# Bench-top six-axis industrial robot arm

**Who needs it and why**
- Small factories that assemble and feed small parts at a bench and can't staff every shift.
- We sell through dealers, who install and service it with hand tools.
- Middle-priced: cost counts, but not ahead of accuracy.

**Performance**
- Payload 4 kg, its centre of mass up to 50 mm ahead of the tool flange and 50 mm off its axis.
- Reach 580 mm from shoulder axis to wrist centre.
- Repeatability ±0.03 mm.
- Speed at least 220°/s on the first three axes, 280°/s on the next two, 360°/s on the last.
- Travel at least: base ±145°, shoulder ±95°, elbow 140° in all, forearm roll ±140°, wrist ±105°, tool ±360°.

**Fit**
- Mass at most 32 kg, so that two people can place it.
- At most 800 mm high with upper arm upright and forearm level.
- Bench plate: four M10 bolts on a 150 mm square, two 6 mm dowels 164 mm apart.
- Tool flange to ISO 9409-1-31.5-4-M5.
- Works with our separate controller: six 220 V servo drives and 24 V brake outputs.
- Ten 24 V signals and four 4 mm air lines available on the forearm. Nothing between foot and forearm may snag on fixtures.

**Safety and service**
- No axis drops when power fails.
- An overrun at full drive torque mustn't break the main structure.
- No homing run after weeks switched off. Whatever keeps the position can be replaced without losing it.
- Wearing parts are changed without opening the joints.

**Environment**
- Indoors, 5 to 45 °C, IP30.

**Making it**
- 500 a year.
- We are machine builders. Money for tooling is short, so only simple tools pay back. Assembly is by a few fitters at benches.

**Design reasoning**

## What 4 kg at full stretch asks

The worst pose is the arm straight out and level. I split the reach into a 270 mm upper arm and a forearm 303 mm long, set 70 mm above the elbow axis: 270 + √(303² + 70²) = 581 mm. A forearm of 300 mm would fall 2 mm short. The flange lies 72 mm further out, and the load's centre 50 mm beyond that and 50 mm to the side. With the wrist tilted to suit, the shoulder lifts 4 kg at 0.71 m.

With estimated link masses, J2 holds (6.2 × 0.135 + 3.7 × 0.30 + 3.2 × 0.47 + 1.6 × 0.58 + 4 × 0.71) × 9.81 = 71 N m. J3 holds about 29 N m by the same sum. At the wrist the load's lever is √(122² + 50²) = 132 mm: 5.2 N m, or about 5.7 with the wrist itself.

The 70 mm offset makes room for the J4 drive. Without it, J4's input pulley would run into the wall that carries J3's output.

## Fifteen lines have to reach the links

Power, encoder, signal and air lines decide the layout as much as torque does.

| Choice | Taken | Alternative | Why it loses |
|---|---|---|---|
| Lines | inside, through the joints | loom outside | needs loose loops for the base's sweep, which snag |
| Reduction | strain wave | planetary, 1 arcmin play | 650 mm × 0.00029 = 0.19 mm at the flange |
| J1 motor | beside the axis, belted | on the axis | blocks the centre, where the lines rise |
| Upper arm | two cheeks | one cheek | J2's motor fills the centre of its reducer; the second cheek gives a hollow side |
| Main links | sand castings | milled from solid | the upper arm alone needs a 390 × 142 × 152 mm block: 23 kg |

The J1 tube has a 25 mm bore. Two 5 mm and thirteen 4 mm lines fill (2 × 25 + 13 × 16) / 625 = 41 % of it. Nine 4 mm lines fill 9 × 16 / 16.67² = 52 % of the J4 tube. At J2 the lines pass under the motor inside an 84 mm hollow stub, and at J3 through a 33 mm one. Ties between the joints give each free length one joint's motion.

J5 is different: its space is narrow and it swings 240°. Two flat cables, 8 × 1.5 mm, lie there in two and a half turns like a clock spring. They plug in at both ends, so they can be replaced alone.

## Six drives

| Axis | Holds, N m | Rated / peak, N m | Motor and reducer |
|---|---|---|---|
| J1 | none on a level bench | 70 / 178 | 400 W, belt, size 25, 80:1 |
| J2 | 71 | 87 / 204 | 400 W, direct, size 25, 100:1 |
| J3 | 29 | 45 / 107 | 200 W, belt, size 20, 100:1 |
| J4 | 5.7 | 11 / 33 | 100 W, belt, size 17, 80:1 |
| J5 | 5.7 | 7 / 23 | 100 W, belt, size 17, 50:1 |
| J6 | 2.0 | 5 / 16 | 50 W, direct, size 14, 80:1 |

J3 and J5 are belted because a motor in line would stand 97 or 101 mm out from its reducer. The belts are 1:1 and are tensioned by sliding the motor plates.

Each reducer's crossed roller bearing locates its joint. At J2, J3 and J5 a ball bearing on a hollow stub supports the far side. It floats axially against a wave washer, and the stub has at least 0.6 mm of play in its cheek, so the bearing lines it up before its screws are tightened. J1's bearing also takes J2's peak as a tilting moment, which the supplier must confirm.

Every motor has a spring-applied brake. J2's holds 1.27 × 100 = 127 N m against 71, and J3's 0.64 × 100 = 64 against 29.

Between the bridge and J3, one 6 mm web about 100 mm deep would carry J2's whole peak at 204,000 / (6 × 100² / 6) = 20 MPa. Eight M8 screws on a 42 mm circle hold the arm to its reducer by friction: 8 × 16 kN × 0.15 × 21 mm = 400 N m.

## What each piece is made of

| Pieces | Material | Process | What it asks of the shape |
|---|---|---|---|
| Pedestal, connector box, turret, upper arm and plate, elbow, forearm | A356 | sand cast, milled, painted | 1.2° draft, 2 mm stock on seats |
| Arm, elbow and forearm covers, battery lid, wrist tail cap | ABS | moulded | even walls; edge holes drilled afterwards, so no slides |
| J2 harness guide | PA6 | moulded | draft along its axis |
| Wrist housing, adapters, motor plates, pulleys, cable tubes, J5 input housing | 6061-T6 | milled or turned | bar or plate stock |
| Hollow stubs, J5 pulley shaft | 7075-T6 | turned | bearing seats |
| Tool flange | stainless 303 | turned, drilled | standard face |
| Bottom, connector and port plates, zero marks | 5052-H32 | laser cut, painted | flat |
| Brackets, J3 stop pad | DC01 | laser cut, brackets bent once | zinc-plated |
| J5 drum and cassette | PA12 | sintered | undercuts are free |
| Tube bushes, cassette lid | acetal | turned; laser cut | slides against cables |
| Battery pad; junction board | foam; FR4 | laser cut; etched, assembled | flat |
| Stop lug and dog; J1 block; J3 rod | C45; S235; 42CrMo4 | milled; milled; turned | zinc-plated |

One arm cover fits both sides, as does one forearm cover, which halves those moulds. Motors, reducers, belts, bearings, seals, buffers and connectors are bought.

## When an axis runs past its end

Buffers stop J1 at ±166°, J2 at ±111°, J3 at −92° and 71°, and J4 at ±165°, just outside the controller's limits. The sleeves of J1, J3 and J4 are slit and go on from the side, J4's on to its stop dog under the elbow cover. Whole sleeves on fixed posts would need the turret, the arm plate or the forearm taken off.

At J1, peak torque puts 178 / 0.101 = 1.76 kN on a 12 mm post. With a lever of 8.5 mm that is 15 N m / 170 mm³ = 88 MPa. The post is mild steel, so that a hard crash bends the block and spares the pedestal. To change the block, the turret has to be lifted off. At J4, peak torque puts 33 / 0.0375 = 880 N on the dog's 8 mm post. With a lever of 8 mm that is 7 N m / 47 mm³ = 150 MPa, under half of what C45 yields at. J5 and J6 have no stops. Their limits rest on the controller, and J5's flat cables depend on it. One carries 220 V and the wrist's earth, so J5 needs a stop before they pull tight, worked out for 23 N m; it may cost travel.

## Building it and getting back in

Turret and J1 reducer go onto the pedestal, then the J1 drive from below. J2, upper arm, elbow and J3 drive follow, and the arm plate closes the far side. Forearm and wrist are built on the bench and join the elbow as one. The harness is threaded link by link before it is tied, and the covers close last.

The J3 and J5 belts lie under side covers. With a belt off, no brake holds its joint, so the forearm must first be lowered on to its stop and the wrist left hanging. The J1 belt is reached through the foot, so the arm must come off its bench. The harness runs through both the J1 and J4 belts and must be drawn back to change either. The buyer must say whether dealers can take that on.

Absolute encoders keep the position. Either of two lithium cells under a lid at the rear can back them up, so they are changed one at a time.

## Check against the brief

- **Payload:** holding torque met on all axes, from estimated masses; bearing ratings to be confirmed.
- **Reach:** met, 581 mm against 580.
- **Repeatability:** to be tested.
- **Speed:** set to 250, 320 and 420°/s against 220, 280 and 360. J2 then turns its motor at 250 × 100 / 6 = 4,170 rpm and J6 at 5,600; every motor but J5's runs above its rated 3,000. The suppliers must confirm the top speeds of motors and reducers. To be tested.
- **Travel:** met on five axes: ±165°, ±110°, 160°, ±160° and ±400° against ±145°, ±95°, 140°, ±140° and ±360°. J5's ±120° isn't shown until its stop is placed, which has to leave ±105°. The round cables at J1, J3 and J4 twist by an estimated 353 to 359°/m against a grade of 360, so their life is to be tested.
- **Mass:** specified at 28 kg, which is what the estimated pieces add up to. Under 32; to be weighed.
- **Height:** met, 560 + 135 = 695 mm against 800.
- **Bench, flange, controller:** bench and flange met: bolts on a 150 mm square, dowels 2 × 82 = 164 mm apart, four M5 on 31.5 mm. The six motors suit the controller's 220 V drives and 24 V brake outputs; that the drives read these encoders is still to be confirmed.
- **Signals, air, snagging:** met with ten cores and four 4 mm lines; from the connector box to the top of the forearm's neck every line runs inside.
- **Power failure:** met by the brakes: J2's and J3's as above, and those of J4 to J6 with at least 0.32 × 50 = 16 N m against 5.7.
- **Overrun:** missed at J5, which has no stop to spare its flat cables. The posts of J1 and J4 are worked out above. The hold of J4's pin in the elbow's cast wall, the other stops, and crashes at speed, are to be tested. Before that, the castings' temper has to be specified. J6 has no stop.
- **Position kept:** met: at under 1 mA, one 2.4 Ah cell lasts over 2,400 h, or 14 weeks.
- **Service:** missed for the shaft seals of J2 and J6, which need the upper arm or the tool flange taken off. May the two seals wait for a reducer change? Missed too for the round cables: their tie on the J1 tube lies under the J2 motor, so the turret needs an opening to it. Buffers are changed with the joints closed; the hold of the slit sleeves is to be tested. Belts are changed with the joints closed, but those of J1 and J4 are slow work.
- **IP30:** to be tested. The 3 mm gap under the turret admits a 2.5 mm probe, but only as far as the deck. The J1 reducer closes the bores of the deck and the turret's floor on O-rings, so every motor, belt and wire lies behind them.
- **5 to 45 °C:** to be tested.
- **Cost:** not costed. Whether six moulds and the patterns for seven castings pay back at 500 a year is to be worked out.

The model that follows doesn't have J5's stop or the turret's opening to the cable tie, and that holds up its release. The angle at which the flat cables pull tight has to be found first; then the stop can be placed and sized.

design.py (build123d, millimetres) builds the pieces and their assembly, and ends with product, the parts list, where each made piece names the folder of its shop programs. Its other words: bodies: what moves as one, the first standing still; joins: how the copies of a body hold; joints: a tree, each at 0 in the pose drawn; couples: gears, screws, belts and cables; cables: drawn only; order: each copy with the way it comes from, and how far; show: about six seconds of the product at work; stands: false if it is held, hung or bolted down; mounted: what a wall, door or bench holds; yearly: how many are made in a year; spec: the ratings, loads, sizes and flows of such a product; drives: what moves each axis; tools: tool points with their payload; unit: two parts of one bought reducer or screw. Part 1 of 5:

FILE: design.py
"""Six-axis bench-top industrial robot arm: 4 kg payload, 580 mm reach, all drives and cables inside."""

import math
from functools import cache
from typing import NamedTuple

from build123d import *


# Axes
SHOULDER_Z = 290
UPPER_ARM = 270
ELBOW_OFFSET = 70
FOREARM = 303
WRIST = 72
ELBOW_Z = SHOULDER_Z + UPPER_ARM
FOREARM_Z = ELBOW_Z + ELBOW_OFFSET

# Castings, mouldings and fits
DRAFT = 1.2
STOCK = 2
PRINT = 22  # how far a core runs out into the sand
LEAD_IN = 0.5
PILOT_PLAY = 0.02  # comes off the spigot
DOWEL_GRIP, STOP_PIN_GRIP, BEARING_GRIP, SLEEVE_GRIP = 0.02, 0.03, 0.01, 0.3  # interference; the bearing seats are k5
POCKET_PLAY, STUB_FLOAT = 0.05, 0.6
SLEEVE_SLIT = 1
PITCH = {3: 0.5, 4: 0.7, 5: 0.8, 6: 1.0, 8: 1.25, 12: 1.0}
CLEARANCE = {3: 3.4, 4: 4.5, 5: 5.5, 6: 6.6, 8: 9, 10: 11}
CAP_HEAD = {3: 5.5, 4: 7, 5: 8.5, 6: 10, 8: 13}  # ISO 4762
CAPTIVE_WASHER = {4: (9, 0.8), 8: (15, 1.6)}  # ISO 10673
BUTTON_HEAD = {3: (5.7, 1.65), 4: (7.6, 2.2)}  # ISO 7380
HEX_KEY = {3: 2.5, 4: 3, 5: 4, 6: 5, 8: 6}
SUNK_HEAD = 6.72  # ISO 10642 M3
PAN_HEAD = (5.5, 2.4)  # tapping screw ST 2.9
RING_CORD, RING_DEPTH = 1.5, 1.15
GAUGE_PIN = (3, 5)  # the service gauge enters a reamed hole in each link of an axis only at that axis' zero

# Pedestal
FOOT, FOOT_T, FOOT_CORNER = 180, 15, 10
FOOT_BOLTS, FOOT_DOWELS = 150, 82
BARREL_R, BARREL_WALL, BARREL_TOP = 86, 6, 170
RIB_PITCH, RIB_R, RIB_RISE, RIB_START = 40, 20, 2.5, 30
BOLT_SEAT_D, BOLT_SEAT_Z, FLUTE_R, FLUTE_DEPTH, FLUTE_Z0, FLUTE_Z1 = 20, 12.5, 22, 1.8, 27, 62
DUCT_X, DUCT_HALF, DUCT_Z0, DUCT_Z1, DUCT_END_WALL = -110, 62, 6, 149, 12
DUCT_SCREWS = (54, 14, 141)
DUCT_WINDOW, EARTH_SCREW = (45, 27, 132), (-8, 20.5)
DECK_Z0, DECK_Z1 = 152, 160
HATCH = (-98, 58, 51)
HATCH_PLATE, HATCH_T = (-109, 70, 62), 2.28
J1_MOTOR_X, J1_MOTOR_Z, J1_POST_D = -60, 121, 11
J1_STOP_R, J1_STOP_Z, J1_BUFFER_D, J1_BUFFER_H = 101, 155, 22, 16
STOP_BLOCK, STOP_BLOCK_SCREWS, STOP_POST_D, STOP_POST_ROOT = (16, 50, 11), 17.5, 12, 0.76
STOP_BOSS_HALF, STOP_BOSS_TOP = 35, 153
J1_MARK_ANGLE, J1_MARK_Z = 212, 159
MARK = (24, 18, 0.91)
MARK_HOLE_D, MARK_HOLE_DROP = 4, 4

# Connector box
BOX_X, BOX_FLANGE, BOX_HALF, BOX_Z0, BOX_Z1, BOX_WALL = -192, 15, 46, 10, 134, 5
BOX_ROOF, PANEL_T = 125, 3.04
LID_X, LID, LID_WALL = -150, (39, 80, 15), 2.4
CELL_D, CELL_L, CELL_SINK = 14.5, 50.5, 3
CELL_SOCKET_AT, CELL_SOCKET, CELL_PLUG = (11.5, 31.5), (6, 12, 8, 1.5), (6, 5)  # shank and collar of the socket
BOX_EARTH = (-152, -34, 34)
SOCKET_Z, SOCKET, SOCKET_DEPTH = 67, (36, 52, 12), 16
AIR_Z, AIR_PITCH = 31, 14
BOARD, BOARD_Z, BOARD_STANDOFF = (72, 46, 1.6), 95, 25

# Turret
DISC_R, DISC_Z0, DISC_Z1, DISC_WALL = 106, 173, 193, 6
CONE_R, CONE_Z = 62, 210
SIDE_PAD = (24, 52, 203)
DISH_AT, DISH_R, DISH_DEPTH = (94, 36), 50, 0.8
NECK_R, NECK_HALF, NECK_WALL = 63, 55, 6
TURRET_FLOOR = 216
J2_SHOULDER_Y, GUIDE_SEAT_Y, GUIDE_PCD = 31, 37.5, 99
GUIDE_BORE, GUIDE_WALL, GUIDE_FLANGE, GUIDE_L, GUIDE_TONGUE = 79.6, 1.5, (107, 2), 34, (8, 33)  # the tongue's length and its edges' drop under J2
LUG_X, LUG = 97, (13, 26, 17)
LUG_SINK, LUG_HEEL, LUG_SCREWS = 5, 11, 6

# Upper arm: heights from the shoulder, widths from the middle plane
SHOULDER_R, ELBOW_R, WAIST_R, WAIST_HALF, WAIST_Z = 71, 48.5, 300, 52.4, 118
CHEEK_IN, CHEEK_WEB, CHEEK_PAD, CHEEK_STEP, CHEEK_RIM, CHEEK_WALL = 58, 64, 66, 71, 82, 8.5
ARM_COVER_TOP, ARM_COVER_KNEE, ARM_COVER_BEVEL, ARM_COVER_CROWN, ARM_COVER_WALL = 110, 88, 22, 260, 3
COVER_GAP = 0.2
BRIDGE_HALF, BRIDGE_Z0, BRIDGE_Z1, BRIDGE_WALL, BRIDGE_ROOM, BRIDGE_MOUTH = 46.5, 81, 170, 6.5, 37, 32.5
J2_FACE, J2_BOSS_T, J2_BOSS_R = 84, 10, 51
J2_BUFFER_AT, J2_BUFFER_D, J2_BUFFER_H = (42.5, 111), 30, 10
J3_MOTOR_Z, J3_STOP_R, J3_STOP_D, STOP_ROD_D, STOP_ROD_PIN, STOP_SLEEVE_BORE = 125, 70, 24, 15.875, 12, 15.5
STOP_ROD_PAD_D, STOP_ROD_SEAT_D = 18, 23  # the cast stock and the milled seat for the stop rod's shoulder

# Elbow: from J3
ELBOW_HALF, ELBOW_WALL, ELBOW_EDGE = 55, 6, 16
ELBOW_BOSS_R, ELBOW_FRONT, ELBOW_BOTTOM, ELBOW_TOP, ELBOW_BACK, ELBOW_CHAMFER = 51, 107, 23, 135, -88, 26
SPLIT_FROM, SPLIT_ANGLE = (-79, 42), 24.5
SLOPE_ANGLE, SLOPE_SEAT, STOP_PAD_AT, STOP_PAD = 43, 34.5, 53, (70, 26, 3.04)
ELBOW_LUG, ELBOW_LUG_HALF = (57, -2.5, 10), 35
J4_WALL_X0, J4_WALL_X1, J4_POCKET_R, J4_STOP_R = 65, 73, 44, 37.5
J4_STOP_PIN, J4_STOP_PIN_H, J4_BUFFER_D, J4_BUFFER_H = (8, 20), 9.5, 11, 12
DOG_FOOT, DOG_RADII, DOG = (28, 4), (31.6, 40), (8, 16.5)  # the foot's width and height; the post's diameter and height
J4_MOTOR_RISE, J4_SPACER, J4_POSTS = 39, 25, (27.5, -4, 20)
ELBOW_COVER_HALF, COVER_WALL, ELBOW_COVER_POST = 53, 2.5, 50
ELBOW_LEDGE_T, J3_GAUGE_BOSS = 7.5, (8, 9)  # the ledges under the cover posts; the boss's diameter, and its height from the outside

# Forearm: along the J4 line from above J3
FORE_REAR, FORE_FLOOR, FORE_NECK_R, FORE_BODY_X, FORE_HALF_HEIGHT, FORE_TIP = 109, 121, 44, 157, 45, 343
FORK_ROOT, FORK_STEP, FORK_RIM, FORK_WALL, FORK_WEB_T = 233, 47, 56.5, 7, 6.5
FORK_IN = {-1: 33.5, 1: 39.5}  # the inner faces of the drive's cheek and the cables' cheek
FORE_COVER_TOP, FORE_COVER_KNEE, FORE_COVER_BEVEL, FORE_COVER_CROWN = 81, 67, 14, 300
PORT_PAD_Z, PORT_PLATE, PORT_SCREWS = 45, (110, 158, 24), ((116, 152), 20.5)
PORT_HATCH = (122, 155.5, 16.5)
USER_SOCKET_X, AIR_PORT_X, AIR_PORT_Y, DRAIN_X = 129.5, (141, 151), 6, 143
J5_MOTOR_X, J5_MOTOR_Y, J5_BOSS_R = 201, 50.5, 41
J5_CAP_T, J5_CAP_SCREWS, J5_INPUT_BEARING = 8, (36, (135, 165, 195, 225)), (12, 21, 7)  # bearing 3801
SNAP_GROOVE, SNAP_RING, J5_SPACER_D = (22, 1.1), (1.75, 1, 5), 14.5  # snap ring SB 21: width, thickness and gap
AIR_SHANK, AIR_BARB, SOCKET_THREAD = 11, 6, 12

# Wrist: from J5
NOSE_D = 64
WRIST_REAR, WRIST_FRONT, WRIST_FAR, WRIST_CORNER, WRIST_POCKET, WRIST_TAIL, J5_FACE = -32, 30, 38, 10, 43, -61, 30
LEAD_CHANNEL = (7.5, 27)
RIBBON, RIBBON_PITCH, RIBBON_Y = (8, 1.5), 1.6, 63  # the two flat cables that cross J5: width and thickness
DRUM_R, DRUM_FOOT, DRUM_LUG_D, DRUM_LUGS, DRUM_LOBE = 13.5, (40.6, 2.5), 6, (90, 225, 315), (1, 6.3, 7)
CASSETTE_R, CASSETTE_WALL, CASSETTE_DEPTH, CASSETTE_GAP, CASSETTE_MOUTH = 31, 1.5, 9, 0.6, (290, 324)
J5_SHIM, PRINT_PLAY = (37, 47, 0.5), 0.2  # DIN 988
J6_ADAPTER_T, J2_ADAPTER_T, J2_ADAPTER_SPIGOT = 9, 10, (86, 4)
FLANGE_D, FLANGE_T, FLANGE_PCD, FLANGE_RECESS = 40, 8, 31.5, (20, 6)  # ISO 9409-1-31.5-4-M5
HUB_SPIGOT, FLANGE_SPIGOT_L, FLANGE_POCKET = 24, 2, 10


class Frame(NamedTuple):
    """The flange and shaft of a servo motor."""
    side: float
    corner_d: float
    flange_t: float
    pcd: float
    pilot: float
    shaft: float
    shaft_l: float
    key: float
    rotor_d: float
    screw: int
    seal: tuple


class Motor(NamedTuple):
    """An AC servo motor: the lengths of its stator, brake and encoder. It has two sockets, or two flying leads."""
    frame: Frame
    watts: int
    stator: float
    brake: float
    encoder: float
    grams: int
    leads: bool = False


class Reducer(NamedTuple):
    """A hat-type strain wave unit: its fixed side, its output flange and its input shaft."""
    size: int
    ratio: int
    fixed_d: float
    fixed_l: float
    fixed_pcd: float
    fixed_pilot: float
    fixed_count: int
    flange_d: float
    length: float
    flange_pcd: float
    flange_pilot: float
    flange_count: int
    phase: float
    screw: int
    shaft: float
    bore: float
    shaft_l: float
    grams: int


class Cup(NamedTuple):
    """A cup-type strain wave unit: its flanged housing and its output hub."""
    size: int
    ratio: int
    flange_d: float
    flange_t: float
    pcd: float
    screw: int
    count: int
    body_d: float
    body_l: float
    hub_d: float
    length: float
    hub_pcd: float
    hub_screw: int
    hub_thread: float
    hub_bore: float
    hub_ring: float
    pilot: float
    ring: float
    grams: int


class Dowel(NamedTuple):
    """The pin that clocks a link on its reducer's output: pressed so deep into the link, it lies in a radial slot of the output."""
    d: float
    length: float
    depth: float
    r: float
    angle: float


class Belt(NamedTuple):
    """An HTD belt with its teeth, and the groove of its pulleys."""
    width: float
    pitch_line: float
    back: float
    tooth_r: float
    tooth_h: float
    root_r: float
    depth: float
    flank: float
    tip_r: float


class Tube(NamedTuple):
    """A cable tube with a flange; beyond that, the half shell that the harness is tied to. Its bush has so many fingers."""
    d: float
    bore: float
    flange_d: float
    pcd: float
    length: float
    neck: float
    fingers: int


class Pulley(NamedTuple):
    """A toothed pulley with one flange and a hub."""
    pitch: float
    teeth: int
    width: float
    flange_d: float
    flange_t: float
    hub_d: float
    hub_l: float
    bore: float
    key: float
    set_screw: int


class Stub(NamedTuple):
    """A hollow stub, the ball bearing on it, and the way and the face that its cheek has for it."""
    bearing: tuple
    neck: float
    way: float
    bore: float
    flange_d: float
    face_d: float
    pcd: float
    screw: int
    count: int
    cheek: float
    link: float


class Plug(NamedTuple):
    """An angled motor plug: its shell, its spigot, the radius of the corner that keys it, and the height at which its lead leaves."""
    shell: tuple
    spigot: tuple
    key: float
    lead: float


# Drives
FRAME_60 = Frame(60, 80, 7, 70, 50, 14, 30, 5, 32, 4, (24, 5))
FRAME_40 = Frame(40, 54, 5, 46, 30, 8, 25, 3, 19, 3, (16, 4))
MOTOR_400 = Motor(FRAME_60, 400, 58, 32, 24, 1550)
MOTOR_200 = Motor(FRAME_60, 200, 41, 32, 24, 1150)
MOTOR_100 = Motor(FRAME_40, 100, 53, 30, 18, 620)
MOTOR_100_LEADS = MOTOR_100._replace(leads=True)
MOTOR_50 = Motor(FRAME_40, 50, 46, 25, 16, 480)
# Power and encoder plug: one spigot is too wide for the other's socket, the other too long
ROUND_CABLE_PLUGS = Plug((16, 10, 12), (13, 8, 3), 3, 9), Plug((16, 8, 12), (14.5, 5.5, 3), 2, 9)
FLAT_CABLE_PLUGS = Plug((8, 10, 4), (6.5, 7.5, 2), 2, 2.8), Plug((7, 11, 4), (4, 9, 2), 1.5, 2.8)
FLAT_SOCKETS = (18.2, 4.5), (20.3, -7)  # on the J6 motor: from its axis, and ahead of the brake's end
J1_GEAR = Reducer(25, 80, 88, 20, 77, 66, 12, 110, 42, 101, 70, 12, 0.5, 4, 38, 29, 31, 2100)
J2_GEAR = Cup(25, 100, 107, 10, 96, 5, 8, 86, 43, 63, 46, 42, 8, 15.5, 24, 27, 67, 72, 1500)  # as CSG-25-100-2UH
J3_GEAR = Reducer(20, 100, 72, 18, 62, 50, 8, 90, 38, 82, 56, 8, 0.5, 4, 14, 0, 33, 1300)
J4_GEAR = Reducer(17, 80, 62, 17, 54, 44, 6, 80, 36, 73, 50, 12, 0.5, 3, 25, 19, 28, 950)
J5_GEAR = Cup(17, 50, 62, 23.5, 56, 3, 10, 62, 23.5, 46, 26.5, 27, 5, 7.8, 8, 10, 45, 47, 460)  # as CSD-17-50-2UH: 11 N m rated, 23 peak
J6_GEAR = Cup(14, 80, 64, 27, 56, 3, 8, 64, 27, 43, 25, FLANGE_PCD, 3, 6.3, HUB_SPIGOT, 20, 44, 46, 450)  # the gear of a CSD-14-80, 5.4 and 16 N m; housing and hub drilled to order
GEARS = {"J1": J1_GEAR, "J2": J2_GEAR, "J3": J3_GEAR, "J4": J4_GEAR, "J5": J5_GEAR, "J6": J6_GEAR}
DOWELS = {"J1": Dowel(4, 14, 7, J1_GEAR.flange_pcd / 2, 0), "J2": Dowel(6, 16, 9, 26.5, 90), "J3": Dowel(4, 14, 7, J3_GEAR.flange_pcd / 2, 90),
          "J4": Dowel(4, 30, 7, J4_GEAR.flange_pcd / 2, 90), "J5": Dowel(3, 10, 5, 20, 180), "J6": Dowel(3, 10, 6, FLANGE_PCD / 2, 112.5)}
J1_MOTOR_PULLEY = Pulley(5, 32, 11.5, 56, 1.5, 28, 8, 14, 5, 4)
J1_GEAR_PULLEY = Pulley(5, 32, 11.5, 56, 1.5, 52, 8, 38, 0, 4)
J3_PULLEY = Pulley(5, 24, 11.5, 43, 1.5, 28, 8, 14, 5, 4)
WRIST_PULLEY = Pulley(3, 36, 8, 38, 1, 20, 6, 8, 3, 3)
J4_GEAR_PULLEY = Pulley(3, 36, 8, 38, 1, 35, 6, 25, 0, 3)
BELT = {5: Belt(9, 0.57, 1.7, 1.49, 2.06, 1.65, 2.16, 6, 0.48), 3: Belt(6, 0.38, 1.2, 0.87, 1.17, 0.91, 1.28, 14, 0.26)}  # HTD 5M and 3M, ISO 13050
PLATE_60_T, PLATE_40_T, TENSION_TRAVEL = 7, 5, 4
FORK_WEB = {side: inner + FORK_WEB_T for side, inner in FORK_IN.items()}
J2_STUB = Stub((90, 115, 13), 95.4, 96, 84, 112, 120, 104, 4, 6, CHEEK_PAD, NECK_HALF)  # bearing 6818
J3_STUB = Stub((40, 52, 7), 43.4, 44, 33, 62, 70, 53, 4, 4, CHEEK_PAD, ELBOW_HALF)  # bearing 6808
J5_STUB = Stub((35, 47, 7), 38.4, 47.5, 29, 60, 62, 54, 3, 4, FORK_WEB[1], WRIST_FAR)  # bearing 6807, which passes the cheek on its stub
STUB_FLANGE_T, WAVE_WASHER_T, WAVE_WASHER_FREE = 4, 2, 3.5
J1_TUBE, J4_TUBE = Tube(27.5, 25, 62, 50, 86, 9, 12), Tube(18.4, 16.67, 44, 34, 77, 17, 8)
BUSH_WALL, BUSH_NOSE, BUSH_MOUTH_R, BUSH_LIP, BUSH_GROOVE = 3, 6, 3, 0.2, (7, 2, 0.35)  # the groove in the tube: from its end, width, depth
BUSH_FINGER_T, BUSH_SLIT = 0.9, 2.381
TUBE_FLANGE_T, TIE_FROM_END, GEAR_PILOT_L, GEAR_SPIGOT_L, SHAFT_FLAT, J5_SHAFT_END = 3, 4, 3, 2.5, 0.5, 11
J1_BELT_Z, J3_BELT_Y, J4_BELT_X, J5_BELT_Y = 136.5, 81.5, 49, 70.5
TERMINAL_T, NUT_T, SPRING_T = 0.8, 3.2, 0.5
CABLE_D, ARM_POWER_D, CABLE_PITCH, CABLE_BEND, CABLE_SWEEP = 4, 5, 4.6, 3.1, 40  # a sharp bend's radius in diameters, and the widest radius of a gentle one
BRACKET, BRACKET_T, BRACKET_HOLES = (18, 15, 26), 1.52, 9  # width, foot, height
ELBOW_BRACKET_SPOT, ELBOW_BRACKET_DROP, ELBOW_BUNDLE = (40, 37), 19, 14  # on the split; how much longer it is than the others; the width of its bundle
SOCKET_BRACKET, LEAD_SOCKETS, LEAD_SOCKET_Z = (22, 15, 24), [(-4.5, 8, 10), (5.5, 6, 8)], 16  # the power and the encoder socket: place, width, height
LEAD_SOCKET_TAIL, LEAD_SOCKET_MOUTH, LEAD_PLUG_L = 8, 7.5, 7

X, Y, Z = Vector(1, 0, 0), Vector(0, 1, 0), Vector(0, 0, 1)
TAPER = math.tan(math.radians(DRAFT))


# ---------------------------------------------------------------- outlines and features

def facing(at, way):
    """The plane through a point that looks along a way; its y points up where it can."""
    way = Vector(way).normalized()
    return Plane(Vector(at), x_dir=X if abs(way.Z) > 0.999 else Z.cross(way), z_dir=way)


def polar(r, angle):
    return r * math.cos(math.radians(angle)), r * math.sin(math.radians(angle))


def spans(circles):
    """An outline is a list of circles (x, y, r), anticlockwise, joined by tangents; r < 0 is hollow. Gives each circle's arc: the headings in and out."""
    headings = []
    for (x0, y0, r0), (x1, y1, r1) in zip(circles, [*circles[1:], circles[0]]):
        headings.append(math.atan2(y1 - y0, x1 - x0) - math.asin((r1 - r0) / math.hypot(x1 - x0, y1 - y0)))
    turns = [(b - a + math.pi / 2) % math.tau - math.pi / 2 if c[2] >= 0 else -((a - b) % math.tau) for a, b, c in zip([headings[-1], *headings], headings, circles)]
    return [(out - turn, out) for out, turn in zip(headings, turns)]


def on_circle(circle, heading):
    x, y, r = circle
    return x + r * math.sin(heading), y - r * math.cos(heading)


def inset(circles, by, least=1.0):
    """The outline moved inward; a corner keeps the least radius."""
    if len(circles) == 1:
        return [(x, y, r - by) for x, y, r in circles]
    out = []
    for (x, y, r), (a, b) in zip(circles, spans(circles)):
        lack = max(least - (r - by), 0) if r >= 0 else 0
        shift = lack / math.cos((b - a) / 2) if lack else 0
        out.append((x - shift * math.sin((a + b) / 2), y + shift * math.cos((a + b) / 2), r - by + lack))
    return out


def corners(*points):
    """The outline of a polygon whose corners (x, y, r) are rounded."""
    circles = []
    for before, (x, y, r), after in zip([points[-1], *points], points, [*points[1:], points[0]]):
        u, v = ((Vector(other[:2]) - Vector(x, y)).normalized() for other in (before, after))
        centre = Vector(x, y) + (u + v).normalized() * (r / math.sin(math.acos(u.dot(v)) / 2))
        circles.append((centre.X, centre.Y, math.copysign(r, v.cross(u).Z)))
    return circles


def oblong(x0, x1, y0, y1, r):
    return [(x1 - r, y0 + r, r), (x1 - r, y1 - r, r), (x0 + r, y1 - r, r), (x0 + r, y0 + r, r)]


def mirrored(circles):
    return [(-x, y, r) for x, y, r in reversed(circles)]


def outline(circles, plane=Plane.XY):
    """The face that an outline encloses."""
    if len(circles) == 1:
        return Face(Wire.make_circle(circles[0][2], plane.shift_origin(plane.from_local_coords(circles[0][:2]))))
    arcs = [[plane.from_local_coords(on_circle(c, h)) for h in (a, (a + b) / 2, b)] for c, (a, b) in zip(circles, spans(circles))]
    rim = []
    for arc, after in zip(arcs, [*arcs[1:], arcs[0]]):
        if (arc[0] - arc[2]).length > 1e-6:
            rim.append(Edge.make_three_point_arc(*arc))
        rim.append(Edge.make_line(arc[2], after[0]))
    return Face(Wire(rim))


def stepped(circles, levels, plane=Plane.XZ, least=1.0):
    """A solid through an outline's insets: levels of (height over the plane, inset)."""
    return Solid.make_loft([outline(inset(circles, by, least), plane.offset(h)).outer_wire() for h, by in levels], ruled=True)


def drafted(circles, half, edge=0.0, far=0.0):
    """A side outline drawn out to both sides of the parting plane y = 0, with draft and rounded edges; it may reach further toward +y."""
    far = far or half
    with BuildPart() as block:
        add(stepped(circles, [(-far, far * TAPER), (0, 0), (half, half * TAPER)], least=min(abs(c[2]) for c in circles) / 4))
        if edge:
            fillet([e for k in (0, -1) for e in block.edges().group_by(Axis.Y)[k]], edge)
    return block.part


def slab(x0, x1, z0, z1, half, r=2.0, edge=0.0, far=0.0):
    """A drafted block that has these sizes at its sides."""
    return drafted(inset(oblong(x0, x1, z0, z1, r), -half * TAPER), half, edge, far)


def revolved(points, plane=Plane.XY):
    """A solid of revolution about the plane's normal, from points (r, height), or (r, height, radius) where it is rounded."""
    spots = [plane.from_local_coords((r, 0, h)) for r, h, *_ in points]
    section_face = Face(Wire.make_polygon(spots))
    for spot, (_, _, *radius) in zip(spots, points):
        if any(radius):
            section_face = section_face.fillet_2d(*radius, section_face.vertices().sort_by_distance(spot)[:1])
    return Solid.revolve(section_face, 360, Axis(plane.origin, plane.z_dir))


def peg(at, way, d, height, taper=0.0, edge=0.0):
    """A round boss or print that stands on a point; the edge there may be rounded."""
    return revolved([(0, 0), (d / 2, 0, edge), (d / 2 - taper * height, height), (0, height)], facing(at, way))


class Holes(NamedTuple):
    """Equal holes: their mouths, the way out of the face, and whether they are drilled, tapped or reamed."""
    spots: list
    way: Vector
    d: float
    depth: float
    kind: str = "drill"
    blind: bool = False
    counterbore: tuple = (0, 0)
    countersink: float = 0

    @property
    def drill_d(self):
        return {"drill": self.d, "tap": round(self.d - PITCH.get(self.d, 0), 1), "ream": round(self.d - 0.2, 1)}[self.kind]

    @property
    def full_depth(self):
        """How deep the tap or reamer goes."""
        return self.depth + (0 if self.blind else 2.2 * PITCH[self.d] if self.kind == "tap" else 0.6)

    @property
    def drill_depth(self):
        """How deep the drill's full diameter goes."""
        return self.full_depth + ({"drill": 0, "tap": 3 * PITCH.get(self.d, 0), "ream": 1}[self.kind] if self.blind else 0)


class Seat(NamedTuple):
    """A bored seat with a lead-in."""
    at: Vector
    way: Vector
    d: float
    depth: float
    blind: bool = False


class Pad(NamedTuple):
    """A milled face: all that stands on it within its outline is cut away."""
    plane: Plane
    circles: list
    rise: float = 2 * STOCK


def ring(at, way, pcd, count, phase=0.5):
    """Points on a bolt circle."""
    return [facing(at, way).from_local_coords(polar(pcd / 2, 360 * (k + phase) / count)) for k in range(count)]


def grid(at, way, xs, ys):
    return [facing(at, way).from_local_coords((x, y)) for k, y in enumerate(ys) for x in xs[::1 - 2 * (k % 2)]]


def both(size):
    return -size, size


def clear(spots, way, screw, depth, **more):
    return Holes(spots, way, CLEARANCE[screw], depth, **more)


def tapped(spots, way, screw, depth, blind=True):
    return Holes(spots, way, screw, depth, "tap", blind)


def spot_face(at, way, d, rise=2 * STOCK):
    return Pad(facing(at, way), [(0, 0, d / 2)], rise)


def dowel_slot(at, way, d, depth):
    """The second dowel of a pair sits in a slot that points at the first."""
    return Pad(facing(at - way * depth, way), [(x, 0, d / 2) for x in both(0.5)], depth)


def dowel_hole(axis, at, way, through=0.0):
    """The hole for an axis' dowel in the face of its link."""
    dowel = DOWELS[axis]
    return Holes([facing(at, way).from_local_coords(polar(dowel.r, dowel.angle))], way, dowel.d - DOWEL_GRIP, through or dowel.depth, "ream", not through)


def gauge_hole(at, way, by_hand=False):
    """Reamed by hand in a jig, it has its full size down to the drill's point."""
    return Holes([Vector(at)], way, *GAUGE_PIN, "ream", not by_hand)


def under_mark(mark, by_hand=False):
    """The gauge hole that a zero mark shows."""
    return gauge_hole(mark.from_local_coords((0, -MARK_HOLE_DROP)), mark.z_dir, by_hand)


def removed(feature):
    """The solids that a pad, a seat or a pattern of holes takes away."""
    if isinstance(feature, Pad):
        return [Solid.extrude(outline(feature.circles, feature.plane), feature.plane.z_dir * feature.rise)]
    r = feature.d / 2
    if isinstance(feature, Seat):
        depth = feature.depth + (0 if feature.blind else 0.5)
        return [revolved([(0, 0), (r + LEAD_IN, 0), (r, -LEAD_IN), (r, -depth), (0, -depth)], facing(feature.at, feature.way))]
    core, (bore_d, bore_depth), sink = feature.drill_d / 2, feature.counterbore, feature.countersink / 2
    mouth = [(0, 0), (bore_d / 2, 0), (bore_d / 2, -bore_depth), (r, -bore_depth)] if bore_d else [(0, 1), (sink + 1, 1), (r, r - sink)] if sink else [(0, 0), (r, 0)]
    end = [(core, -feature.full_depth), (core, -feature.drill_depth)] if feature.drill_depth > feature.full_depth else []
    tip = (0, -feature.drill_depth - core / math.tan(math.radians(59)))
    return [revolved([*mouth, (r, -feature.full_depth), *end, tip], facing(spot, feature.way)) for spot in feature.spots]


def cut(*features):
    """Cuts pads, then seats and holes, into the part that is being built."""
    for kinds in (Pad, (Seat, Holes)):
        if solids := [solid for feature in features if isinstance(feature, kinds) for solid in removed(feature)]:
            add(solids, mode=Mode.SUBTRACT)


def blend(builder, radius, test):
    """Rounds the edges of the part whose middle passes the test."""
    fillet([e for e in builder.edges() if test(e @ 0.5)], radius)


def is_sharp(solid, edge):
    normals = [face.normal_at(edge @ 0.5) for face in solid.faces() if any(edge.is_same(other) for other in face.edges())]
    return normals[0].get_angle(normals[-1]) > 20


def near(a, b, within=0.02):
    return abs(a - b) < within


# ---------------------------------------------------------------- pedestal

DUCT_MID = (DUCT_Z0 + DUCT_Z1) / 2
J1_PLATE_Z = J1_MOTOR_Z + PLATE_60_T
J1_POSTS = (20, 40)
J1_MARK_WAY = Vector(*polar(1, J1_MARK_ANGLE))
J1_MARK = facing(J1_MARK_WAY * (BARREL_R + 0.3) + Z * J1_MARK_Z, J1_MARK_WAY)
foot_face = Pad(facing((0, 0, 0), -Z), oblong(-FOOT / 2 - 3, FOOT / 2 + 3, -FOOT / 2 - 3, FOOT / 2 + 3, FOOT_CORNER), 3 * STOCK)
hatch_recess = Pad(facing((0, 0, DUCT_Z0), -Z), oblong(DUCT_X - 16, HATCH_PLATE[1] + 1, -HATCH_PLATE[2] - 1, HATCH_PLATE[2] + 1, 10), DUCT_Z0 + 3 * STOCK)
foot_holes = clear(grid((0, 0, 0), -Z, both(FOOT_BOLTS / 2), both(FOOT_BOLTS / 2)), -Z, 10, FOOT_T + 1)
foot_dowel_holes = Holes(grid((0, 0, 0), -Z, [0], both(FOOT_DOWELS)), -Z, 6, 8, "ream", True)
hatch_holes = tapped(grid((0, 0, DUCT_Z0), -Z, [-45, 45], both(HATCH[2] + 5)), -Z, 4, FOOT_T - DUCT_Z0, False)
hatch_rear_holes = tapped(grid((DUCT_X + DUCT_END_WALL / 2, 0, DUCT_Z0), -Z, [0], both(25)), -Z, 4, 8)
j1_post_holes = tapped(grid((J1_MOTOR_X, 0, J1_PLATE_Z), -Z, both(J1_POSTS[0]), both(J1_POSTS[1])), -Z, 4, 11)
j1_post_faces = [spot_face(spot, -Z, 19.05) for spot in j1_post_holes.spots]
deck_underside = spot_face((0, 0, DECK_Z0), -Z, J1_GEAR.fixed_d + 2, STOCK)
barrel_top = spot_face((0, 0, BARREL_TOP), Z, 2 * BARREL_R + 10, 3 * STOCK)
deck_face = spot_face((0, 0, DECK_Z1), Z, J1_GEAR.fixed_d + 12)
deck_seat = Seat(Vector(0, 0, DECK_Z1), Z, J1_GEAR.fixed_pilot, DECK_Z1 - DECK_Z0)
deck_holes = clear(ring((0, 0, DECK_Z1), Z, J1_GEAR.fixed_pcd, J1_GEAR.fixed_count), Z, J1_GEAR.screw, DECK_Z1 - DECK_Z0)
bolt_seats = [spot_face(spot + Z * BOLT_SEAT_Z, Z, BOLT_SEAT_D) for spot in foot_holes.spots]
stop_pocket = Pad(facing((-J1_STOP_R, 0, J1_STOP_Z - STOP_BLOCK[2]), Z), inset(oblong(-STOP_BLOCK[0], STOP_BLOCK[0] / 2, *both(STOP_BLOCK[1] / 2), 5), -POCKET_PLAY / 2), STOP_BLOCK[2])
stop_block_holes = tapped(grid(stop_pocket.plane.origin, Z, [0], both(STOP_BLOCK_SCREWS)), Z, 6, stop_pocket.plane.origin.Z - DUCT_WINDOW[2], False)
j1_gauge_hole = under_mark(J1_MARK, True)
duct_face = Pad(facing((DUCT_X, 0, DUCT_MID), -X), oblong(-DUCT_HALF - 4, DUCT_HALF + 4, DUCT_Z0 - DUCT_MID - 8, DUCT_Z1 - DUCT_MID + 6, 10), 3 * STOCK)
duct_holes = tapped(grid((DUCT_X, 0, 0), -X, both(DUCT_SCREWS[0]), DUCT_SCREWS[1:]), -X, 4, 7)
earth_screw_hole = tapped([Vector(DUCT_X, *EARTH_SCREW)], -X, 4, 8)


@cache
def pedestal_skin():
    with BuildPart() as skin:
        add(slab(-FOOT / 2 + 1, FOOT / 2 - 1, -STOCK, FOOT_T - 1, FOOT / 2, 2.5))
        extrude(outline(oblong(-FOOT / 2 - 2, FOOT / 2 + 2, -FOOT / 2, FOOT / 2, FOOT_CORNER + 2)), FOOT, both=True, mode=Mode.INTERSECT)
        add(peg((0, 0, DUCT_Z0), Z, 2 * BARREL_R, BARREL_TOP))
        blend(skin, 3, lambda p: near(math.hypot(p.X, p.Y), BARREL_R) and FOOT_T - 2 < p.Z < FOOT_T + 2)
        add(slab(DUCT_X - STOCK, 0, DUCT_Z0 - STOCK, DUCT_Z1, DUCT_HALF, 2, 1.5))
        add(slab(DUCT_X - STOCK + 0.3, 9 - BARREL_R, DUCT_Z1 - 4, STOP_BOSS_TOP, STOP_BOSS_HALF, 2))
        for k in range(-3, 4):
            way = Vector(*polar(1, k * RIB_PITCH))
            foot, top = way * (BARREL_R - RIB_R - 0.3) + Z * RIB_START, way * (BARREL_R - RIB_R + RIB_RISE) + Z * BARREL_TOP
            add(peg(foot, top - foot, 2 * RIB_R, BARREL_TOP))
        for angle in both(45):  # flutes that make room for the spanner at the front bolts
            way = Vector(*polar(1, angle))
            foot, top = way * (BARREL_R + FLUTE_R - FLUTE_DEPTH) + Z * FLUTE_Z0, way * (BARREL_R + FLUTE_R) + Z * FLUTE_Z1
            add(revolved([(0, -8), (FLUTE_R - 3, -8), (FLUTE_R, -4, 10), (FLUTE_R, FLUTE_Z1 - FLUTE_Z0 + 25), (0, FLUTE_Z1 - FLUTE_Z0 + 25)], facing(foot, top - foot)), mode=Mode.SUBTRACT)
        add(stepped(oblong(-MARK[0] / 2, MARK[0] / 2, -14, 18, 1), [(-4, -2.5), (0, -0.5)], J1_MARK))
        add(slab(-FOOT, FOOT, -FOOT, BARREL_TOP + STOCK - 0.2, FOOT / 2 + 1), mode=Mode.INTERSECT)
    return skin.part


@cache
def pedestal_core():
    room_r = BARREL_R - BARREL_WALL
    with BuildPart() as core:
        add(peg((0, 0, FOOT_T), Z, 2 * room_r, DECK_Z0 + 1 - FOOT_T))
        fillet(core.edges().filter_by(GeomType.CIRCLE), 3)
        add(slab(DUCT_X + DUCT_END_WALL + 1.2, 0, FOOT_T + 2.5, DUCT_Z1 - BARREL_WALL, DUCT_HALF - BARREL_WALL, 6, 4))
        add(peg(deck_underside.plane.origin - Z * STOCK, Z, J1_GEAR.fixed_d - 4, 2 * STOCK, -1.5), mode=Mode.SUBTRACT)
        for spot in j1_post_holes.spots:
            add(peg(spot - Z * STOCK, Z, J1_POST_D, 30, -TAPER), mode=Mode.SUBTRACT)
        add(slab(HATCH[0] + 1, HATCH[1] - 1, -PRINT, FOOT_T + 5, HATCH[2], 3))
        add(slab(DUCT_X - PRINT, DUCT_X + DUCT_END_WALL + 6, *DUCT_WINDOW[1:], DUCT_WINDOW[0], 3, 2))
        extrude(outline(oblong(-9, 11, *both(STOP_BLOCK[1] / 2 + 7), 6), facing((-J1_STOP_R, 0, DUCT_WINDOW[2] + 1.5), Z)), 14, dir=Z, mode=Mode.SUBTRACT)
        add(peg((0, 0, DECK_Z0 - 2 * STOCK), Z, J1_GEAR.fixed_pilot - 2 * STOCK, 20))
        seat_r = J1_GEAR.fixed_d / 2 + 2
        add(revolved([(0, DECK_Z1 + STOCK), (seat_r, DECK_Z1 + STOCK), (seat_r + 3, DECK_Z1 - 1), (room_r - 3, DECK_Z1 - 1), (room_r, DECK_Z1 + 2),
                      (room_r, BARREL_TOP + 2 * PRINT), (0, BARREL_TOP + 2 * PRINT)]))
        add(slab(-FOOT, FOOT, -FOOT, BARREL_TOP + PRINT, FOOT / 2), mode=Mode.INTERSECT)
    return core.part


@cache
def make_pedestal():
    with BuildPart() as pedestal:
        add(pedestal_skin())
        add(pedestal_core(), mode=Mode.SUBTRACT)
        cut(foot_face, hatch_recess, *j1_post_faces, deck_underside, foot_holes, foot_dowel_holes, hatch_holes, hatch_rear_holes, j1_post_holes)
        cut(barrel_top, deck_face, stop_pocket, *bolt_seats, deck_seat, deck_holes, stop_block_holes)
        cut(duct_face, duct_holes, earth_screw_hole, j1_gauge_hole)
    return pedestal.part


# ---------------------------------------------------------------- connector box

BOX_MID = (BOX_Z0 + BOX_Z1) / 2
BOX_FLANGE_X = DUCT_X - BOX_FLANGE
LID_SCREWS = LID[1] / 2 - 5
box_front = Pad(facing((DUCT_X, 0, DUCT_MID), X), duct_face.circles, 3 * STOCK)
box_back = Pad(facing((BOX_X, 0, BOX_MID), -X), oblong(-BOX_HALF - 4, BOX_HALF + 4, BOX_Z0 - BOX_MID - 4, BOX_Z1 - BOX_MID + 4, 10), 3 * STOCK)
box_flange_holes = clear(duct_holes.spots, X, 4, BOX_FLANGE + 2.5)
box_head_faces = [spot_face(spot - X * BOX_FLANGE, -X, 11.113) for spot in duct_holes.spots]
panel_holes = tapped(grid((BOX_X, 0, BOX_MID), -X, both(BOX_HALF - 6), both(BOX_MID - BOX_Z0 - 6)), -X, 3, 7)
lid_face = Pad(facing((LID_X, 0, BOX_Z1), Z), oblong(-LID[0] / 2 - 0.5, LID[0] / 2 + 0.5, -BOX_HALF - 8, BOX_HALF + 8, 7))
cell_pocket = Pad(facing((LID_X, 0, BOX_Z1 - CELL_SINK), Z), oblong(1 - CELL_D, CELL_D - 1, -CELL_L / 2 - 1.25, CELL_L / 2 + 1.25, 2.5), CELL_SINK)
cell_socket_holes = tapped(grid((LID_X, CELL_SOCKET_AT[1], BOX_Z1), Z, both(CELL_SOCKET_AT[0]), [0]), Z, CELL_SOCKET[0], BOX_Z1 - BOX_ROOF + 4, False)
box_earth_face = spot_face(BOX_EARTH, -X, 11.113)
box_earth_hole = tapped([Vector(BOX_EARTH)], -X, 4, 8)
lid_holes = tapped(grid((LID_X, 0, BOX_Z1), Z, [0], both(LID_SCREWS)), Z, 3, 6)


@cache
def box_skin():
    with BuildPart() as skin:
        add(slab(BOX_X - STOCK, DUCT_X, BOX_Z0, BOX_Z1, BOX_HALF, 1.5))
        extrude(outline(oblong(-BOX_HALF, BOX_HALF, BOX_Z0 - 1.2, BOX_Z1 + 1.2, 8), Plane.YZ), -2 * FOOT, mode=Mode.INTERSECT)
        add(slab(BOX_FLANGE_X - 1.5, DUCT_X + STOCK, DUCT_Z0, DUCT_Z1, DUCT_HALF, 1.5, 1))
        blend(skin, 2, lambda p: near(p.X, BOX_FLANGE_X - 2, 1) and abs(p.Y) < BOX_HALF + 0.1 and near(p.Z, BOX_MID, BOX_Z1 - BOX_MID + 1.5))
        add(slab(LID_X - LID[0] / 2 + 1, LID_X + LID[0] / 2 - 1, BOX_ROOF, BOX_Z1 + STOCK, BOX_HALF - 5, 2))
    return skin.part


@cache
def box_core():
    with BuildPart() as core:
        add(slab(BOX_X - PRINT, DUCT_X + PRINT, BOX_Z0 + BOX_WALL, BOX_ROOF - 1, BOX_HALF - BOX_WALL, 16, 15))
        add(peg(Vector(BOX_EARTH) + X * 6, -X, 9, 6 + STOCK, edge=1), mode=Mode.SUBTRACT)
        extrude(outline(oblong(-10, 4.5, -5, 5, 4.5), facing(BOX_EARTH, X)), 14, dir=X, mode=Mode.SUBTRACT)
    return core.part


@cache
def make_connector_box():
    with BuildPart() as box:
        add(box_skin())
        add(box_core(), mode=Mode.SUBTRACT)
        cut(box_front, box_flange_holes, box_back, *box_head_faces, panel_holes, lid_face, cell_pocket, cell_socket_holes, lid_holes, box_earth_face, box_earth_hole)
    return box.part


# ---------------------------------------------------------------- turret

TURRET_SEAT_Z = DECK_Z1 + J1_GEAR.length
SHOULDER = Vector(0, 0, SHOULDER_Z)
J2_WALL_Y = J2_FACE - J2_GEAR.length - J2_ADAPTER_T
CONE_WAY = Vector(CONE_Z - DISC_Z1, 0, DISC_R - CONE_R).normalized()
J2_MARK = facing((43, -NECK_HALF, 231), -Y).rotated((0, -36, 0))
LUG_OUTLINE = oblong(-LUG[0] / 2, LUG[0] / 2, -LUG[1] / 2, LUG[1] / 2, 3)
LUG_FOOT = oblong(-LUG[0] / 2 - LUG_HEEL, LUG[0] / 2, -LUG[1] / 2, LUG[1] / 2, 3)
disc_underside = spot_face((0, 0, DISC_Z0), -Z, 2 * DISC_R + 8, 3 * STOCK)
turret_seat_face = spot_face((0, 0, TURRET_SEAT_Z), -Z, J1_GEAR.flange_d + 2)
turret_seat = Seat(Vector(0, 0, TURRET_SEAT_Z), -Z, J1_GEAR.flange_pilot, TURRET_FLOOR - TURRET_SEAT_Z)
turret_holes = tapped(ring((0, 0, TURRET_SEAT_Z), -Z, J1_GEAR.flange_pcd, J1_GEAR.flange_count), -Z, J1_GEAR.screw, 9.5)
j1_dowel_hole = dowel_hole("J1", turret_seat.at, -Z)
lug_pocket = Pad(facing((LUG_X, 0, DISC_Z0 + LUG_SINK), -Z), inset(LUG_FOOT, -POCKET_PLAY / 2), LUG_SINK)
lug_holes = tapped(grid(lug_pocket.plane.origin, -Z, [0], both(LUG_SCREWS)), -Z, 6, 11.5)
j2_wall_face = spot_face(SHOULDER - Y * J2_WALL_Y, -Y, J2_GEAR.flange_d + 3, NECK_HALF - J2_WALL_Y + 1)
j2_wall_seat = Seat(SHOULDER - Y * J2_WALL_Y, -Y, J2_ADAPTER_SPIGOT[0], 12)
j2_wall_holes = tapped(ring(SHOULDER - Y * J2_WALL_Y, -Y, J2_GEAR.pcd, 8), -Y, J2_GEAR.screw, 12, False)
j2_bearing_seat = Seat(SHOULDER + Y * NECK_HALF, Y, J2_STUB.bearing[1], J2_STUB.bearing[2] + WAVE_WASHER_T, True)
gauge_face = Pad(facing((0, STOCK - DISC_R, DISC_Z1), -Y), oblong(-26, 26, -26, 22, 10))
gauge_holes = tapped(grid((0, STOCK - DISC_R, DISC_Z0 + 13), -Y, both(12), [0]), -Y, 5, 7)
j2_gauge_hole = under_mark(J2_MARK)
guide_seat = spot_face(SHOULDER + Y * GUIDE_SEAT_Y, Y, GUIDE_FLANGE[0] + 0.4, NECK_HALF - GUIDE_SEAT_Y)
guide_holes = tapped(ring(guide_seat.plane.origin, Y, GUIDE_PCD, 3, 0.25), Y, 3, GUIDE_SEAT_Y - J2_SHOULDER_Y, False)


def neck_outline(r, bottom):
    return [(r - 5, bottom + 5, 5), (0, SHOULDER_Z, r), (5 - r, bottom + 5, 5)]


@cache
def turret_skin():
    summit = CONE_Z + 16 * CONE_WAY.X / CONE_WAY.Z
    with BuildPart() as skin:
        add(revolved([(0, DISC_Z0 - 3 * STOCK), (DISC_R, DISC_Z0 - 3 * STOCK), (DISC_R, DISC_Z1), (CONE_R - 16, summit), (0, summit)], Plane.XY.rotated((0, 0, 180))))
        blend(skin, 4, lambda p: near(p.Z, DISC_Z1))
        add(drafted(neck_outline(NECK_R + 0.8, DISC_Z0 + 5), NECK_HALF, 3))
        blend(skin, 7, lambda p: DISC_Z1 + 5 < p.Z < summit)
        top, base, height = SIDE_PAD
        with BuildPart(mode=Mode.PRIVATE) as pads:
            add(drafted(corners((base + 8, DISC_Z0 + 6, 3), (top, height + 2, 30), (-top, height + 2, 30), (-base - 8, DISC_Z0 + 6, 3)), DISC_R + 2))
            add(peg((0, 0, 0), Z, 2 * DISC_R, SHOULDER_Z), mode=Mode.INTERSECT)
        add(pads.part)
        dish = Vector(DISH_AT[0], 0, DISC_Z1 + (DISC_R - DISH_AT[0]) * CONE_WAY.X / CONE_WAY.Z) + CONE_WAY * (DISH_R - DISH_DEPTH)
        cap = Solid.make_sphere(DISH_R, Plane(dish, x_dir=CONE_WAY, z_dir=Y)) & peg(dish - CONE_WAY * (DISH_R - 2), -CONE_WAY, DISH_R, 3)
        add([cap.rotate(Axis.Z, end + turn) for end in (0, 180) for turn in both(DISH_AT[1])], mode=Mode.SUBTRACT)
        add(slab(-2 * DISC_R, 2 * DISC_R, DISC_Z0 - STOCK + 0.2, 2 * SHOULDER_Z, DISC_R + 1), mode=Mode.INTERSECT)
    return skin.part

@cache
def turret_core():
    skirt_r, pocket_r = DISC_R - DISC_WALL, J2_GEAR.flange_d / 2 + 1.5 - STOCK
    with BuildPart() as core:
        add(revolved([(0, DISC_Z0 - 4), (skirt_r, DISC_Z0 - 4), (skirt_r, DISC_Z1 - 5.5), (CONE_R, TURRET_SEAT_Z - STOCK), (0, TURRET_SEAT_Z - STOCK)]))
        blend(core, 3, lambda p: near(p.Z, DISC_Z1 - 5.5))
        for side, half in ((1, LUG[1] / 2 + 9), (-1, J2_BUFFER_D / 2)):  # solid where the J2 buffers land, and round the lug
            extrude(outline(oblong(-18, 18, -half, half, 10), facing((side * (DISC_R - 14), 0, DISC_Z0 - STOCK), Z)), 40, dir=Z, mode=Mode.SUBTRACT)
        extrude(outline(oblong(-24, 24, -12, 12, 8), facing((0, -DISC_R + 2, DISC_Z0 - STOCK), Z)), 40, dir=Z, mode=Mode.SUBTRACT)
        add(peg((0, 0, DISC_Z0 - 2 * PRINT), Z, 2 * skirt_r, 2 * PRINT - STOCK - 0.5))
        add(slab(-2 * DISC_R, 2 * DISC_R, DISC_Z0 - PRINT, 2 * SHOULDER_Z, DISC_R + 1), mode=Mode.INTERSECT)
        with BuildPart(mode=Mode.PRIVATE) as room:
            extrude(outline(neck_outline(NECK_R - NECK_WALL, TURRET_FLOOR), Plane.XZ), NECK_HALF - NECK_WALL, both=True)
            fillet([e for k in (0, -1) for e in room.edges().group_by(Axis.Y)[k]], 3)
            add(peg(SHOULDER - Y * (J2_WALL_Y - 12), -Y, 2 * NECK_R - 2, NECK_HALF), mode=Mode.SUBTRACT)
            add(peg(SHOULDER + Y * J2_SHOULDER_Y, Y, 2 * NECK_R - 2, NECK_HALF), mode=Mode.SUBTRACT)
            blend(room, 2.5, lambda p: (near(p.Y, 12 - J2_WALL_Y) or near(p.Y, J2_SHOULDER_Y)) and p.Z > SHOULDER_Z - 35)
            add(peg(j2_gauge_hole.spots[0] + Y * 10, -Y, 10, 10, edge=2), mode=Mode.SUBTRACT)
        add(room.part)
        add(peg((0, 0, DISC_Z1), Z, J1_GEAR.flange_pilot - 2 * STOCK, TURRET_FLOOR + 1 - DISC_Z1))
        add(peg(SHOULDER, -Y, J2_ADAPTER_SPIGOT[0] - 2 * STOCK, NECK_HALF))
        add(peg(SHOULDER - Y * (J2_WALL_Y + STOCK), -Y, 2 * pocket_r, NECK_HALF - J2_WALL_Y + PRINT, TAPER, 3))
        add(peg(SHOULDER, Y, J2_ADAPTER_SPIGOT[0] + 4, NECK_HALF))
        add(peg(SHOULDER + Y * (GUIDE_SEAT_Y + STOCK + 1), Y, J2_STUB.bearing[1] - 6, NECK_HALF - GUIDE_SEAT_Y + PRINT - 3, TAPER, 2))
    return core.part


@cache
def make_turret():
    with BuildPart() as turret:
        add(turret_skin())
        add(turret_core(), mode=Mode.SUBTRACT)
        cut(disc_underside, turret_seat_face, turret_seat, turret_holes, j1_dowel_hole, lug_pocket, lug_holes)
        cut(j2_wall_face, j2_wall_seat, j2_wall_holes, gauge_face, gauge_holes, j2_gauge_hole)
        cut(j2_bearing_seat, guide_seat, guide_holes)
    return turret.part


# ---------------------------------------------------------------- upper arm and its plate, about J2

ARM_OUTLINE = [(0, 0, SHOULDER_R), (WAIST_HALF + WAIST_R, WAIST_Z, -WAIST_R), (0, UPPER_ARM, ELBOW_R), (-WAIST_HALF - WAIST_R, WAIST_Z, -WAIST_R)]
ARM_PARTING = (CHEEK_IN + CHEEK_WEB) / 2
ARM_REBATE = inset(ARM_OUTLINE, ARM_COVER_WALL + COVER_GAP + 0.2)
BRIDGE_SIDE = [(BRIDGE_HALF, BRIDGE_Z0, 30), (BRIDGE_HALF, BRIDGE_Z1, 12)]
BRIDGE_ROOM_SIDE = [(BRIDGE_ROOM, BRIDGE_Z0 + BRIDGE_WALL, 20), (BRIDGE_ROOM, BRIDGE_Z1 - BRIDGE_WALL, 7)]
BRIDGE_OUTLINE = corners(*BRIDGE_SIDE, *mirrored(BRIDGE_SIDE))
ARM_TOP = Vector(0, 0, UPPER_ARM)
J3_FIXED_Y = CHEEK_IN - 1
J3_POSTS = [(side * x, z) for x, z in ((15, -38.5), (26, 38.5)) for side in (-1, 1)]  # the upper two stand outside the belt
BRIDGE_SCREWS, BRIDGE_DOWELS = (38.5, 110, 160), 135
ARM_BRACKETS = [Vector(21, CHEEK_PAD, z) for z in (88, 182)]
STOP_ROD = Vector(0, 0, UPPER_ARM - J3_STOP_R)


def edge_screws(circles, plane, lines, along_x):
    """Mouth and outward way of the cover screws, where lines across the link meet its outline."""
    rim, found = outline(circles, plane).outer_wire(), []
    for line in lines:
        for side in (1, -1):
            start, way = (plane.origin + Z * line, X * side) if along_x else (plane.origin + X * line, Z * side)
            probe = Edge.make_line(start, start + way * FOOT)
            edge = min(rim.edges(), key=probe.distance_to)
            spot = edge.closest_points(probe)[0]
            normal = edge.tangent_at(spot).cross(Y)
            found.append((spot, normal if normal.dot(way) > 0 else -normal))
    return found


def rim_holes(screws, depth, wall):
    return [tapped([spot - way * depth], way, 3, wall, False) for spot, way in screws]


def arm_cover_screws(side):
    return edge_screws(ARM_OUTLINE, facing(Y * side * (CHEEK_RIM - 5), Y * side), (0, UPPER_ARM / 2, UPPER_ARM), True)


def arm_rim(side):
    return Pad(facing(Y * side * CHEEK_RIM, Y * side), inset(ARM_OUTLINE, -3))


GATE_FLAT = SHOULDER_R - 0.8
gate_flat = Pad(facing(-Z * GATE_FLAT, -Z), oblong(-16, 16, -CHEEK_RIM, CHEEK_RIM, 1))  # where the ingate is cut off
j2_boss_face = spot_face(-Y * (J2_FACE + J2_BOSS_T), -Y, 2 * J2_BOSS_R + 4)
j2_hub_holes = clear(ring(-Y * (J2_FACE + J2_BOSS_T), -Y, J2_GEAR.hub_pcd, 8), -Y, J2_GEAR.hub_screw, J2_BOSS_T)
j2_hub_face = spot_face(-Y * (J2_FACE - 2.5), Y, J2_GEAR.body_d - 4, STOCK + 1)
j2_hub_seat = Seat(-Y * (J2_FACE - 2.5), Y, J2_GEAR.hub_d, 2.5, True)
j2_dowel_hole = dowel_hole("J2", -Y * J2_FACE, Y, J2_BOSS_T)
j2_buffer_faces = [spot_face((side * J2_BUFFER_AT[0], 0, J2_BUFFER_AT[1]), X * side, J2_BUFFER_D + 3, 6) for side in (1, -1)]
j2_buffer_holes = [tapped([pad.plane.origin], pad.plane.z_dir, 5, J2_BUFFER_AT[0] - BRIDGE_ROOM + 1.5, False) for pad in j2_buffer_faces]
j3_fixed_face = spot_face(ARM_TOP - Y * J3_FIXED_Y, Y, J3_GEAR.fixed_d + 10)
j3_fixed_seat = Seat(ARM_TOP - Y * J3_FIXED_Y, Y, J3_GEAR.fixed_pilot, CHEEK_PAD - J3_FIXED_Y)
j3_head_face = spot_face(ARM_TOP - Y * CHEEK_PAD, -Y, J3_GEAR.fixed_d + 4)
j3_fixed_holes = clear(ring(ARM_TOP - Y * CHEEK_PAD, -Y, J3_GEAR.fixed_pcd, J3_GEAR.fixed_count), -Y, J3_GEAR.screw, CHEEK_PAD - J3_FIXED_Y)
j3_motor_face = Pad(facing((0, -CHEEK_PAD, J3_MOTOR_Z), -Y), oblong(-39, 39, -53, 53, 10))
j3_post_holes = tapped([j3_motor_face.plane.from_local_coords(post) for post in J3_POSTS], -Y, 4, 11)
bridge_end = Pad(facing(Y * CHEEK_IN, Y), inset(BRIDGE_OUTLINE, -1))
bridge_holes = tapped(grid(Y * CHEEK_IN, Y, both(BRIDGE_SCREWS[0]), BRIDGE_SCREWS[1:]), Y, 5, 13.5)
bridge_dowel_holes = Holes(grid(Y * CHEEK_IN, Y, both(BRIDGE_SCREWS[0]), [BRIDGE_DOWELS]), Y, 5 - DOWEL_GRIP, 9, "ream", True)
stop_rod_face = spot_face(STOP_ROD - Y * CHEEK_IN, Y, STOP_ROD_SEAT_D)
stop_rod_hole = Holes([STOP_ROD - Y * CHEEK_IN], Y, STOP_ROD_PIN, CHEEK_WEB - CHEEK_IN, "ream")
arm_rim_holes = rim_holes(arm_cover_screws(-1), ARM_COVER_WALL, CHEEK_WALL - ARM_COVER_WALL)

plate_back = Pad(facing(Y * CHEEK_IN, -Y), inset(ARM_OUTLINE, -3))
plate_screw_face = Pad(facing((0, CHEEK_PAD, BRIDGE_DOWELS), Y), oblong(-43.5, 43.5, -64, 64, 6.5), CHEEK_RIM - CHEEK_PAD)
plate_screw_holes = clear([spot + Y * (CHEEK_PAD - CHEEK_IN) for spot in bridge_holes.spots], Y, 5, CHEEK_PAD - CHEEK_IN)
plate_dowel_hole = Holes([Vector(BRIDGE_SCREWS[0], CHEEK_PAD, BRIDGE_DOWELS)], Y, 5, CHEEK_PAD - CHEEK_IN, "ream")
plate_dowel_slot = dowel_slot(Vector(-BRIDGE_SCREWS[0], CHEEK_PAD, BRIDGE_DOWELS), Y, 5, CHEEK_PAD - CHEEK_IN + 0.3)
plate_rod_hole = Holes([STOP_ROD + Y * CHEEK_IN], -Y, STOP_ROD_PIN, CHEEK_PAD - CHEEK_IN, "ream")
plate_bracket_holes = tapped([spot for at in ARM_BRACKETS for spot in grid(at, Y, [0], both(BRACKET_HOLES / 2))], Y, 3, CHEEK_PAD - CHEEK_IN, False)
plate_rim_holes = rim_holes(arm_cover_screws(1), ARM_COVER_WALL, CHEEK_WALL - ARM_COVER_WALL)
PLATE_WINDOW = oblong(-30, 30, 104, 166, 14)


def stub_features(stub, axis, inner_face):
    """The face, the seat and the tapped holes that a cheek has for a stub."""
    at, wall = Vector(axis) + Y * stub.cheek, stub.cheek - inner_face
    return spot_face(at, Y, stub.face_d), Seat(at, Y, stub.way, wall), tapped(ring(at, Y, stub.pcd, stub.count), Y, stub.screw, wall, False)


j2_stub_features = stub_features(J2_STUB, (0, 0, 0), CHEEK_IN)
j3_stub_features = stub_features(J3_STUB, ARM_TOP, CHEEK_IN)


def rim_gauge_hole(axis, r, toward):
    """A gauge hole in the cheek's rim, which points at the one in the next link."""
    way = Vector(toward.X, 0, toward.Z).normalized()
    return gauge_hole(Vector(axis) + way * r - Y * (CHEEK_IN + CHEEK_STEP) / 2, way, True)


J3_MARK = facing((55.5, -ELBOW_HALF, 37), -Y).rotated((0, 90, 0))
j3_gauge_hole = under_mark(J3_MARK)
arm_gauge_holes = [rim_gauge_hole((0, 0, 0), SHOULDER_R, j2_gauge_hole.spots[0] - SHOULDER), rim_gauge_hole(ARM_TOP, ELBOW_R, j3_gauge_hole.spots[0])]


def cheek(side, back):
    """The tray that each side of the upper arm is: a web and a rim, with stock on the rim."""
    plane, top = facing((0, 0, 0), Y * side), CHEEK_RIM + STOCK
    with BuildPart() as tray:
        add(stepped(ARM_OUTLINE, [(back, 0.2), (ARM_PARTING, 0), (top, (top - ARM_PARTING) * TAPER)], plane))
        fillet(tray.edges().group_by(Axis.Y)[0 if side > 0 else -1], 2)
        with BuildPart(mode=Mode.PRIVATE) as hollow:
            add(stepped(ARM_OUTLINE, [(CHEEK_WEB, CHEEK_WALL), (top + 1, CHEEK_WALL - 0.7)], plane))
            fillet(hollow.edges().group_by(Axis.Y)[0 if side > 0 else -1], 3)
        add(hollow.part, mode=Mode.SUBTRACT)
    return tray.part


def raised(circles, plane, height):
    """A cast pad with stock on it."""
    return stepped(circles, [(-height - 0.5, -(height + STOCK) * 0.8), (STOCK, 0)], plane)


def cast_hole(circles, side):
    """An opening through a cheek's web that the pattern leaves in the sand."""
    return stepped(circles, [(CHEEK_IN - 4, -0.3), (ARM_PARTING, 0), (CHEEK_PAD + 3, -0.4)], facing((0, 0, 0), Y * side))


def rebate(circles, plane, depth):
    """Mills the step that a cover's skirt sits in."""
    extrude(outline(inset(circles, -12), plane) - outline(circles, plane), depth, dir=plane.z_dir, mode=Mode.SUBTRACT)
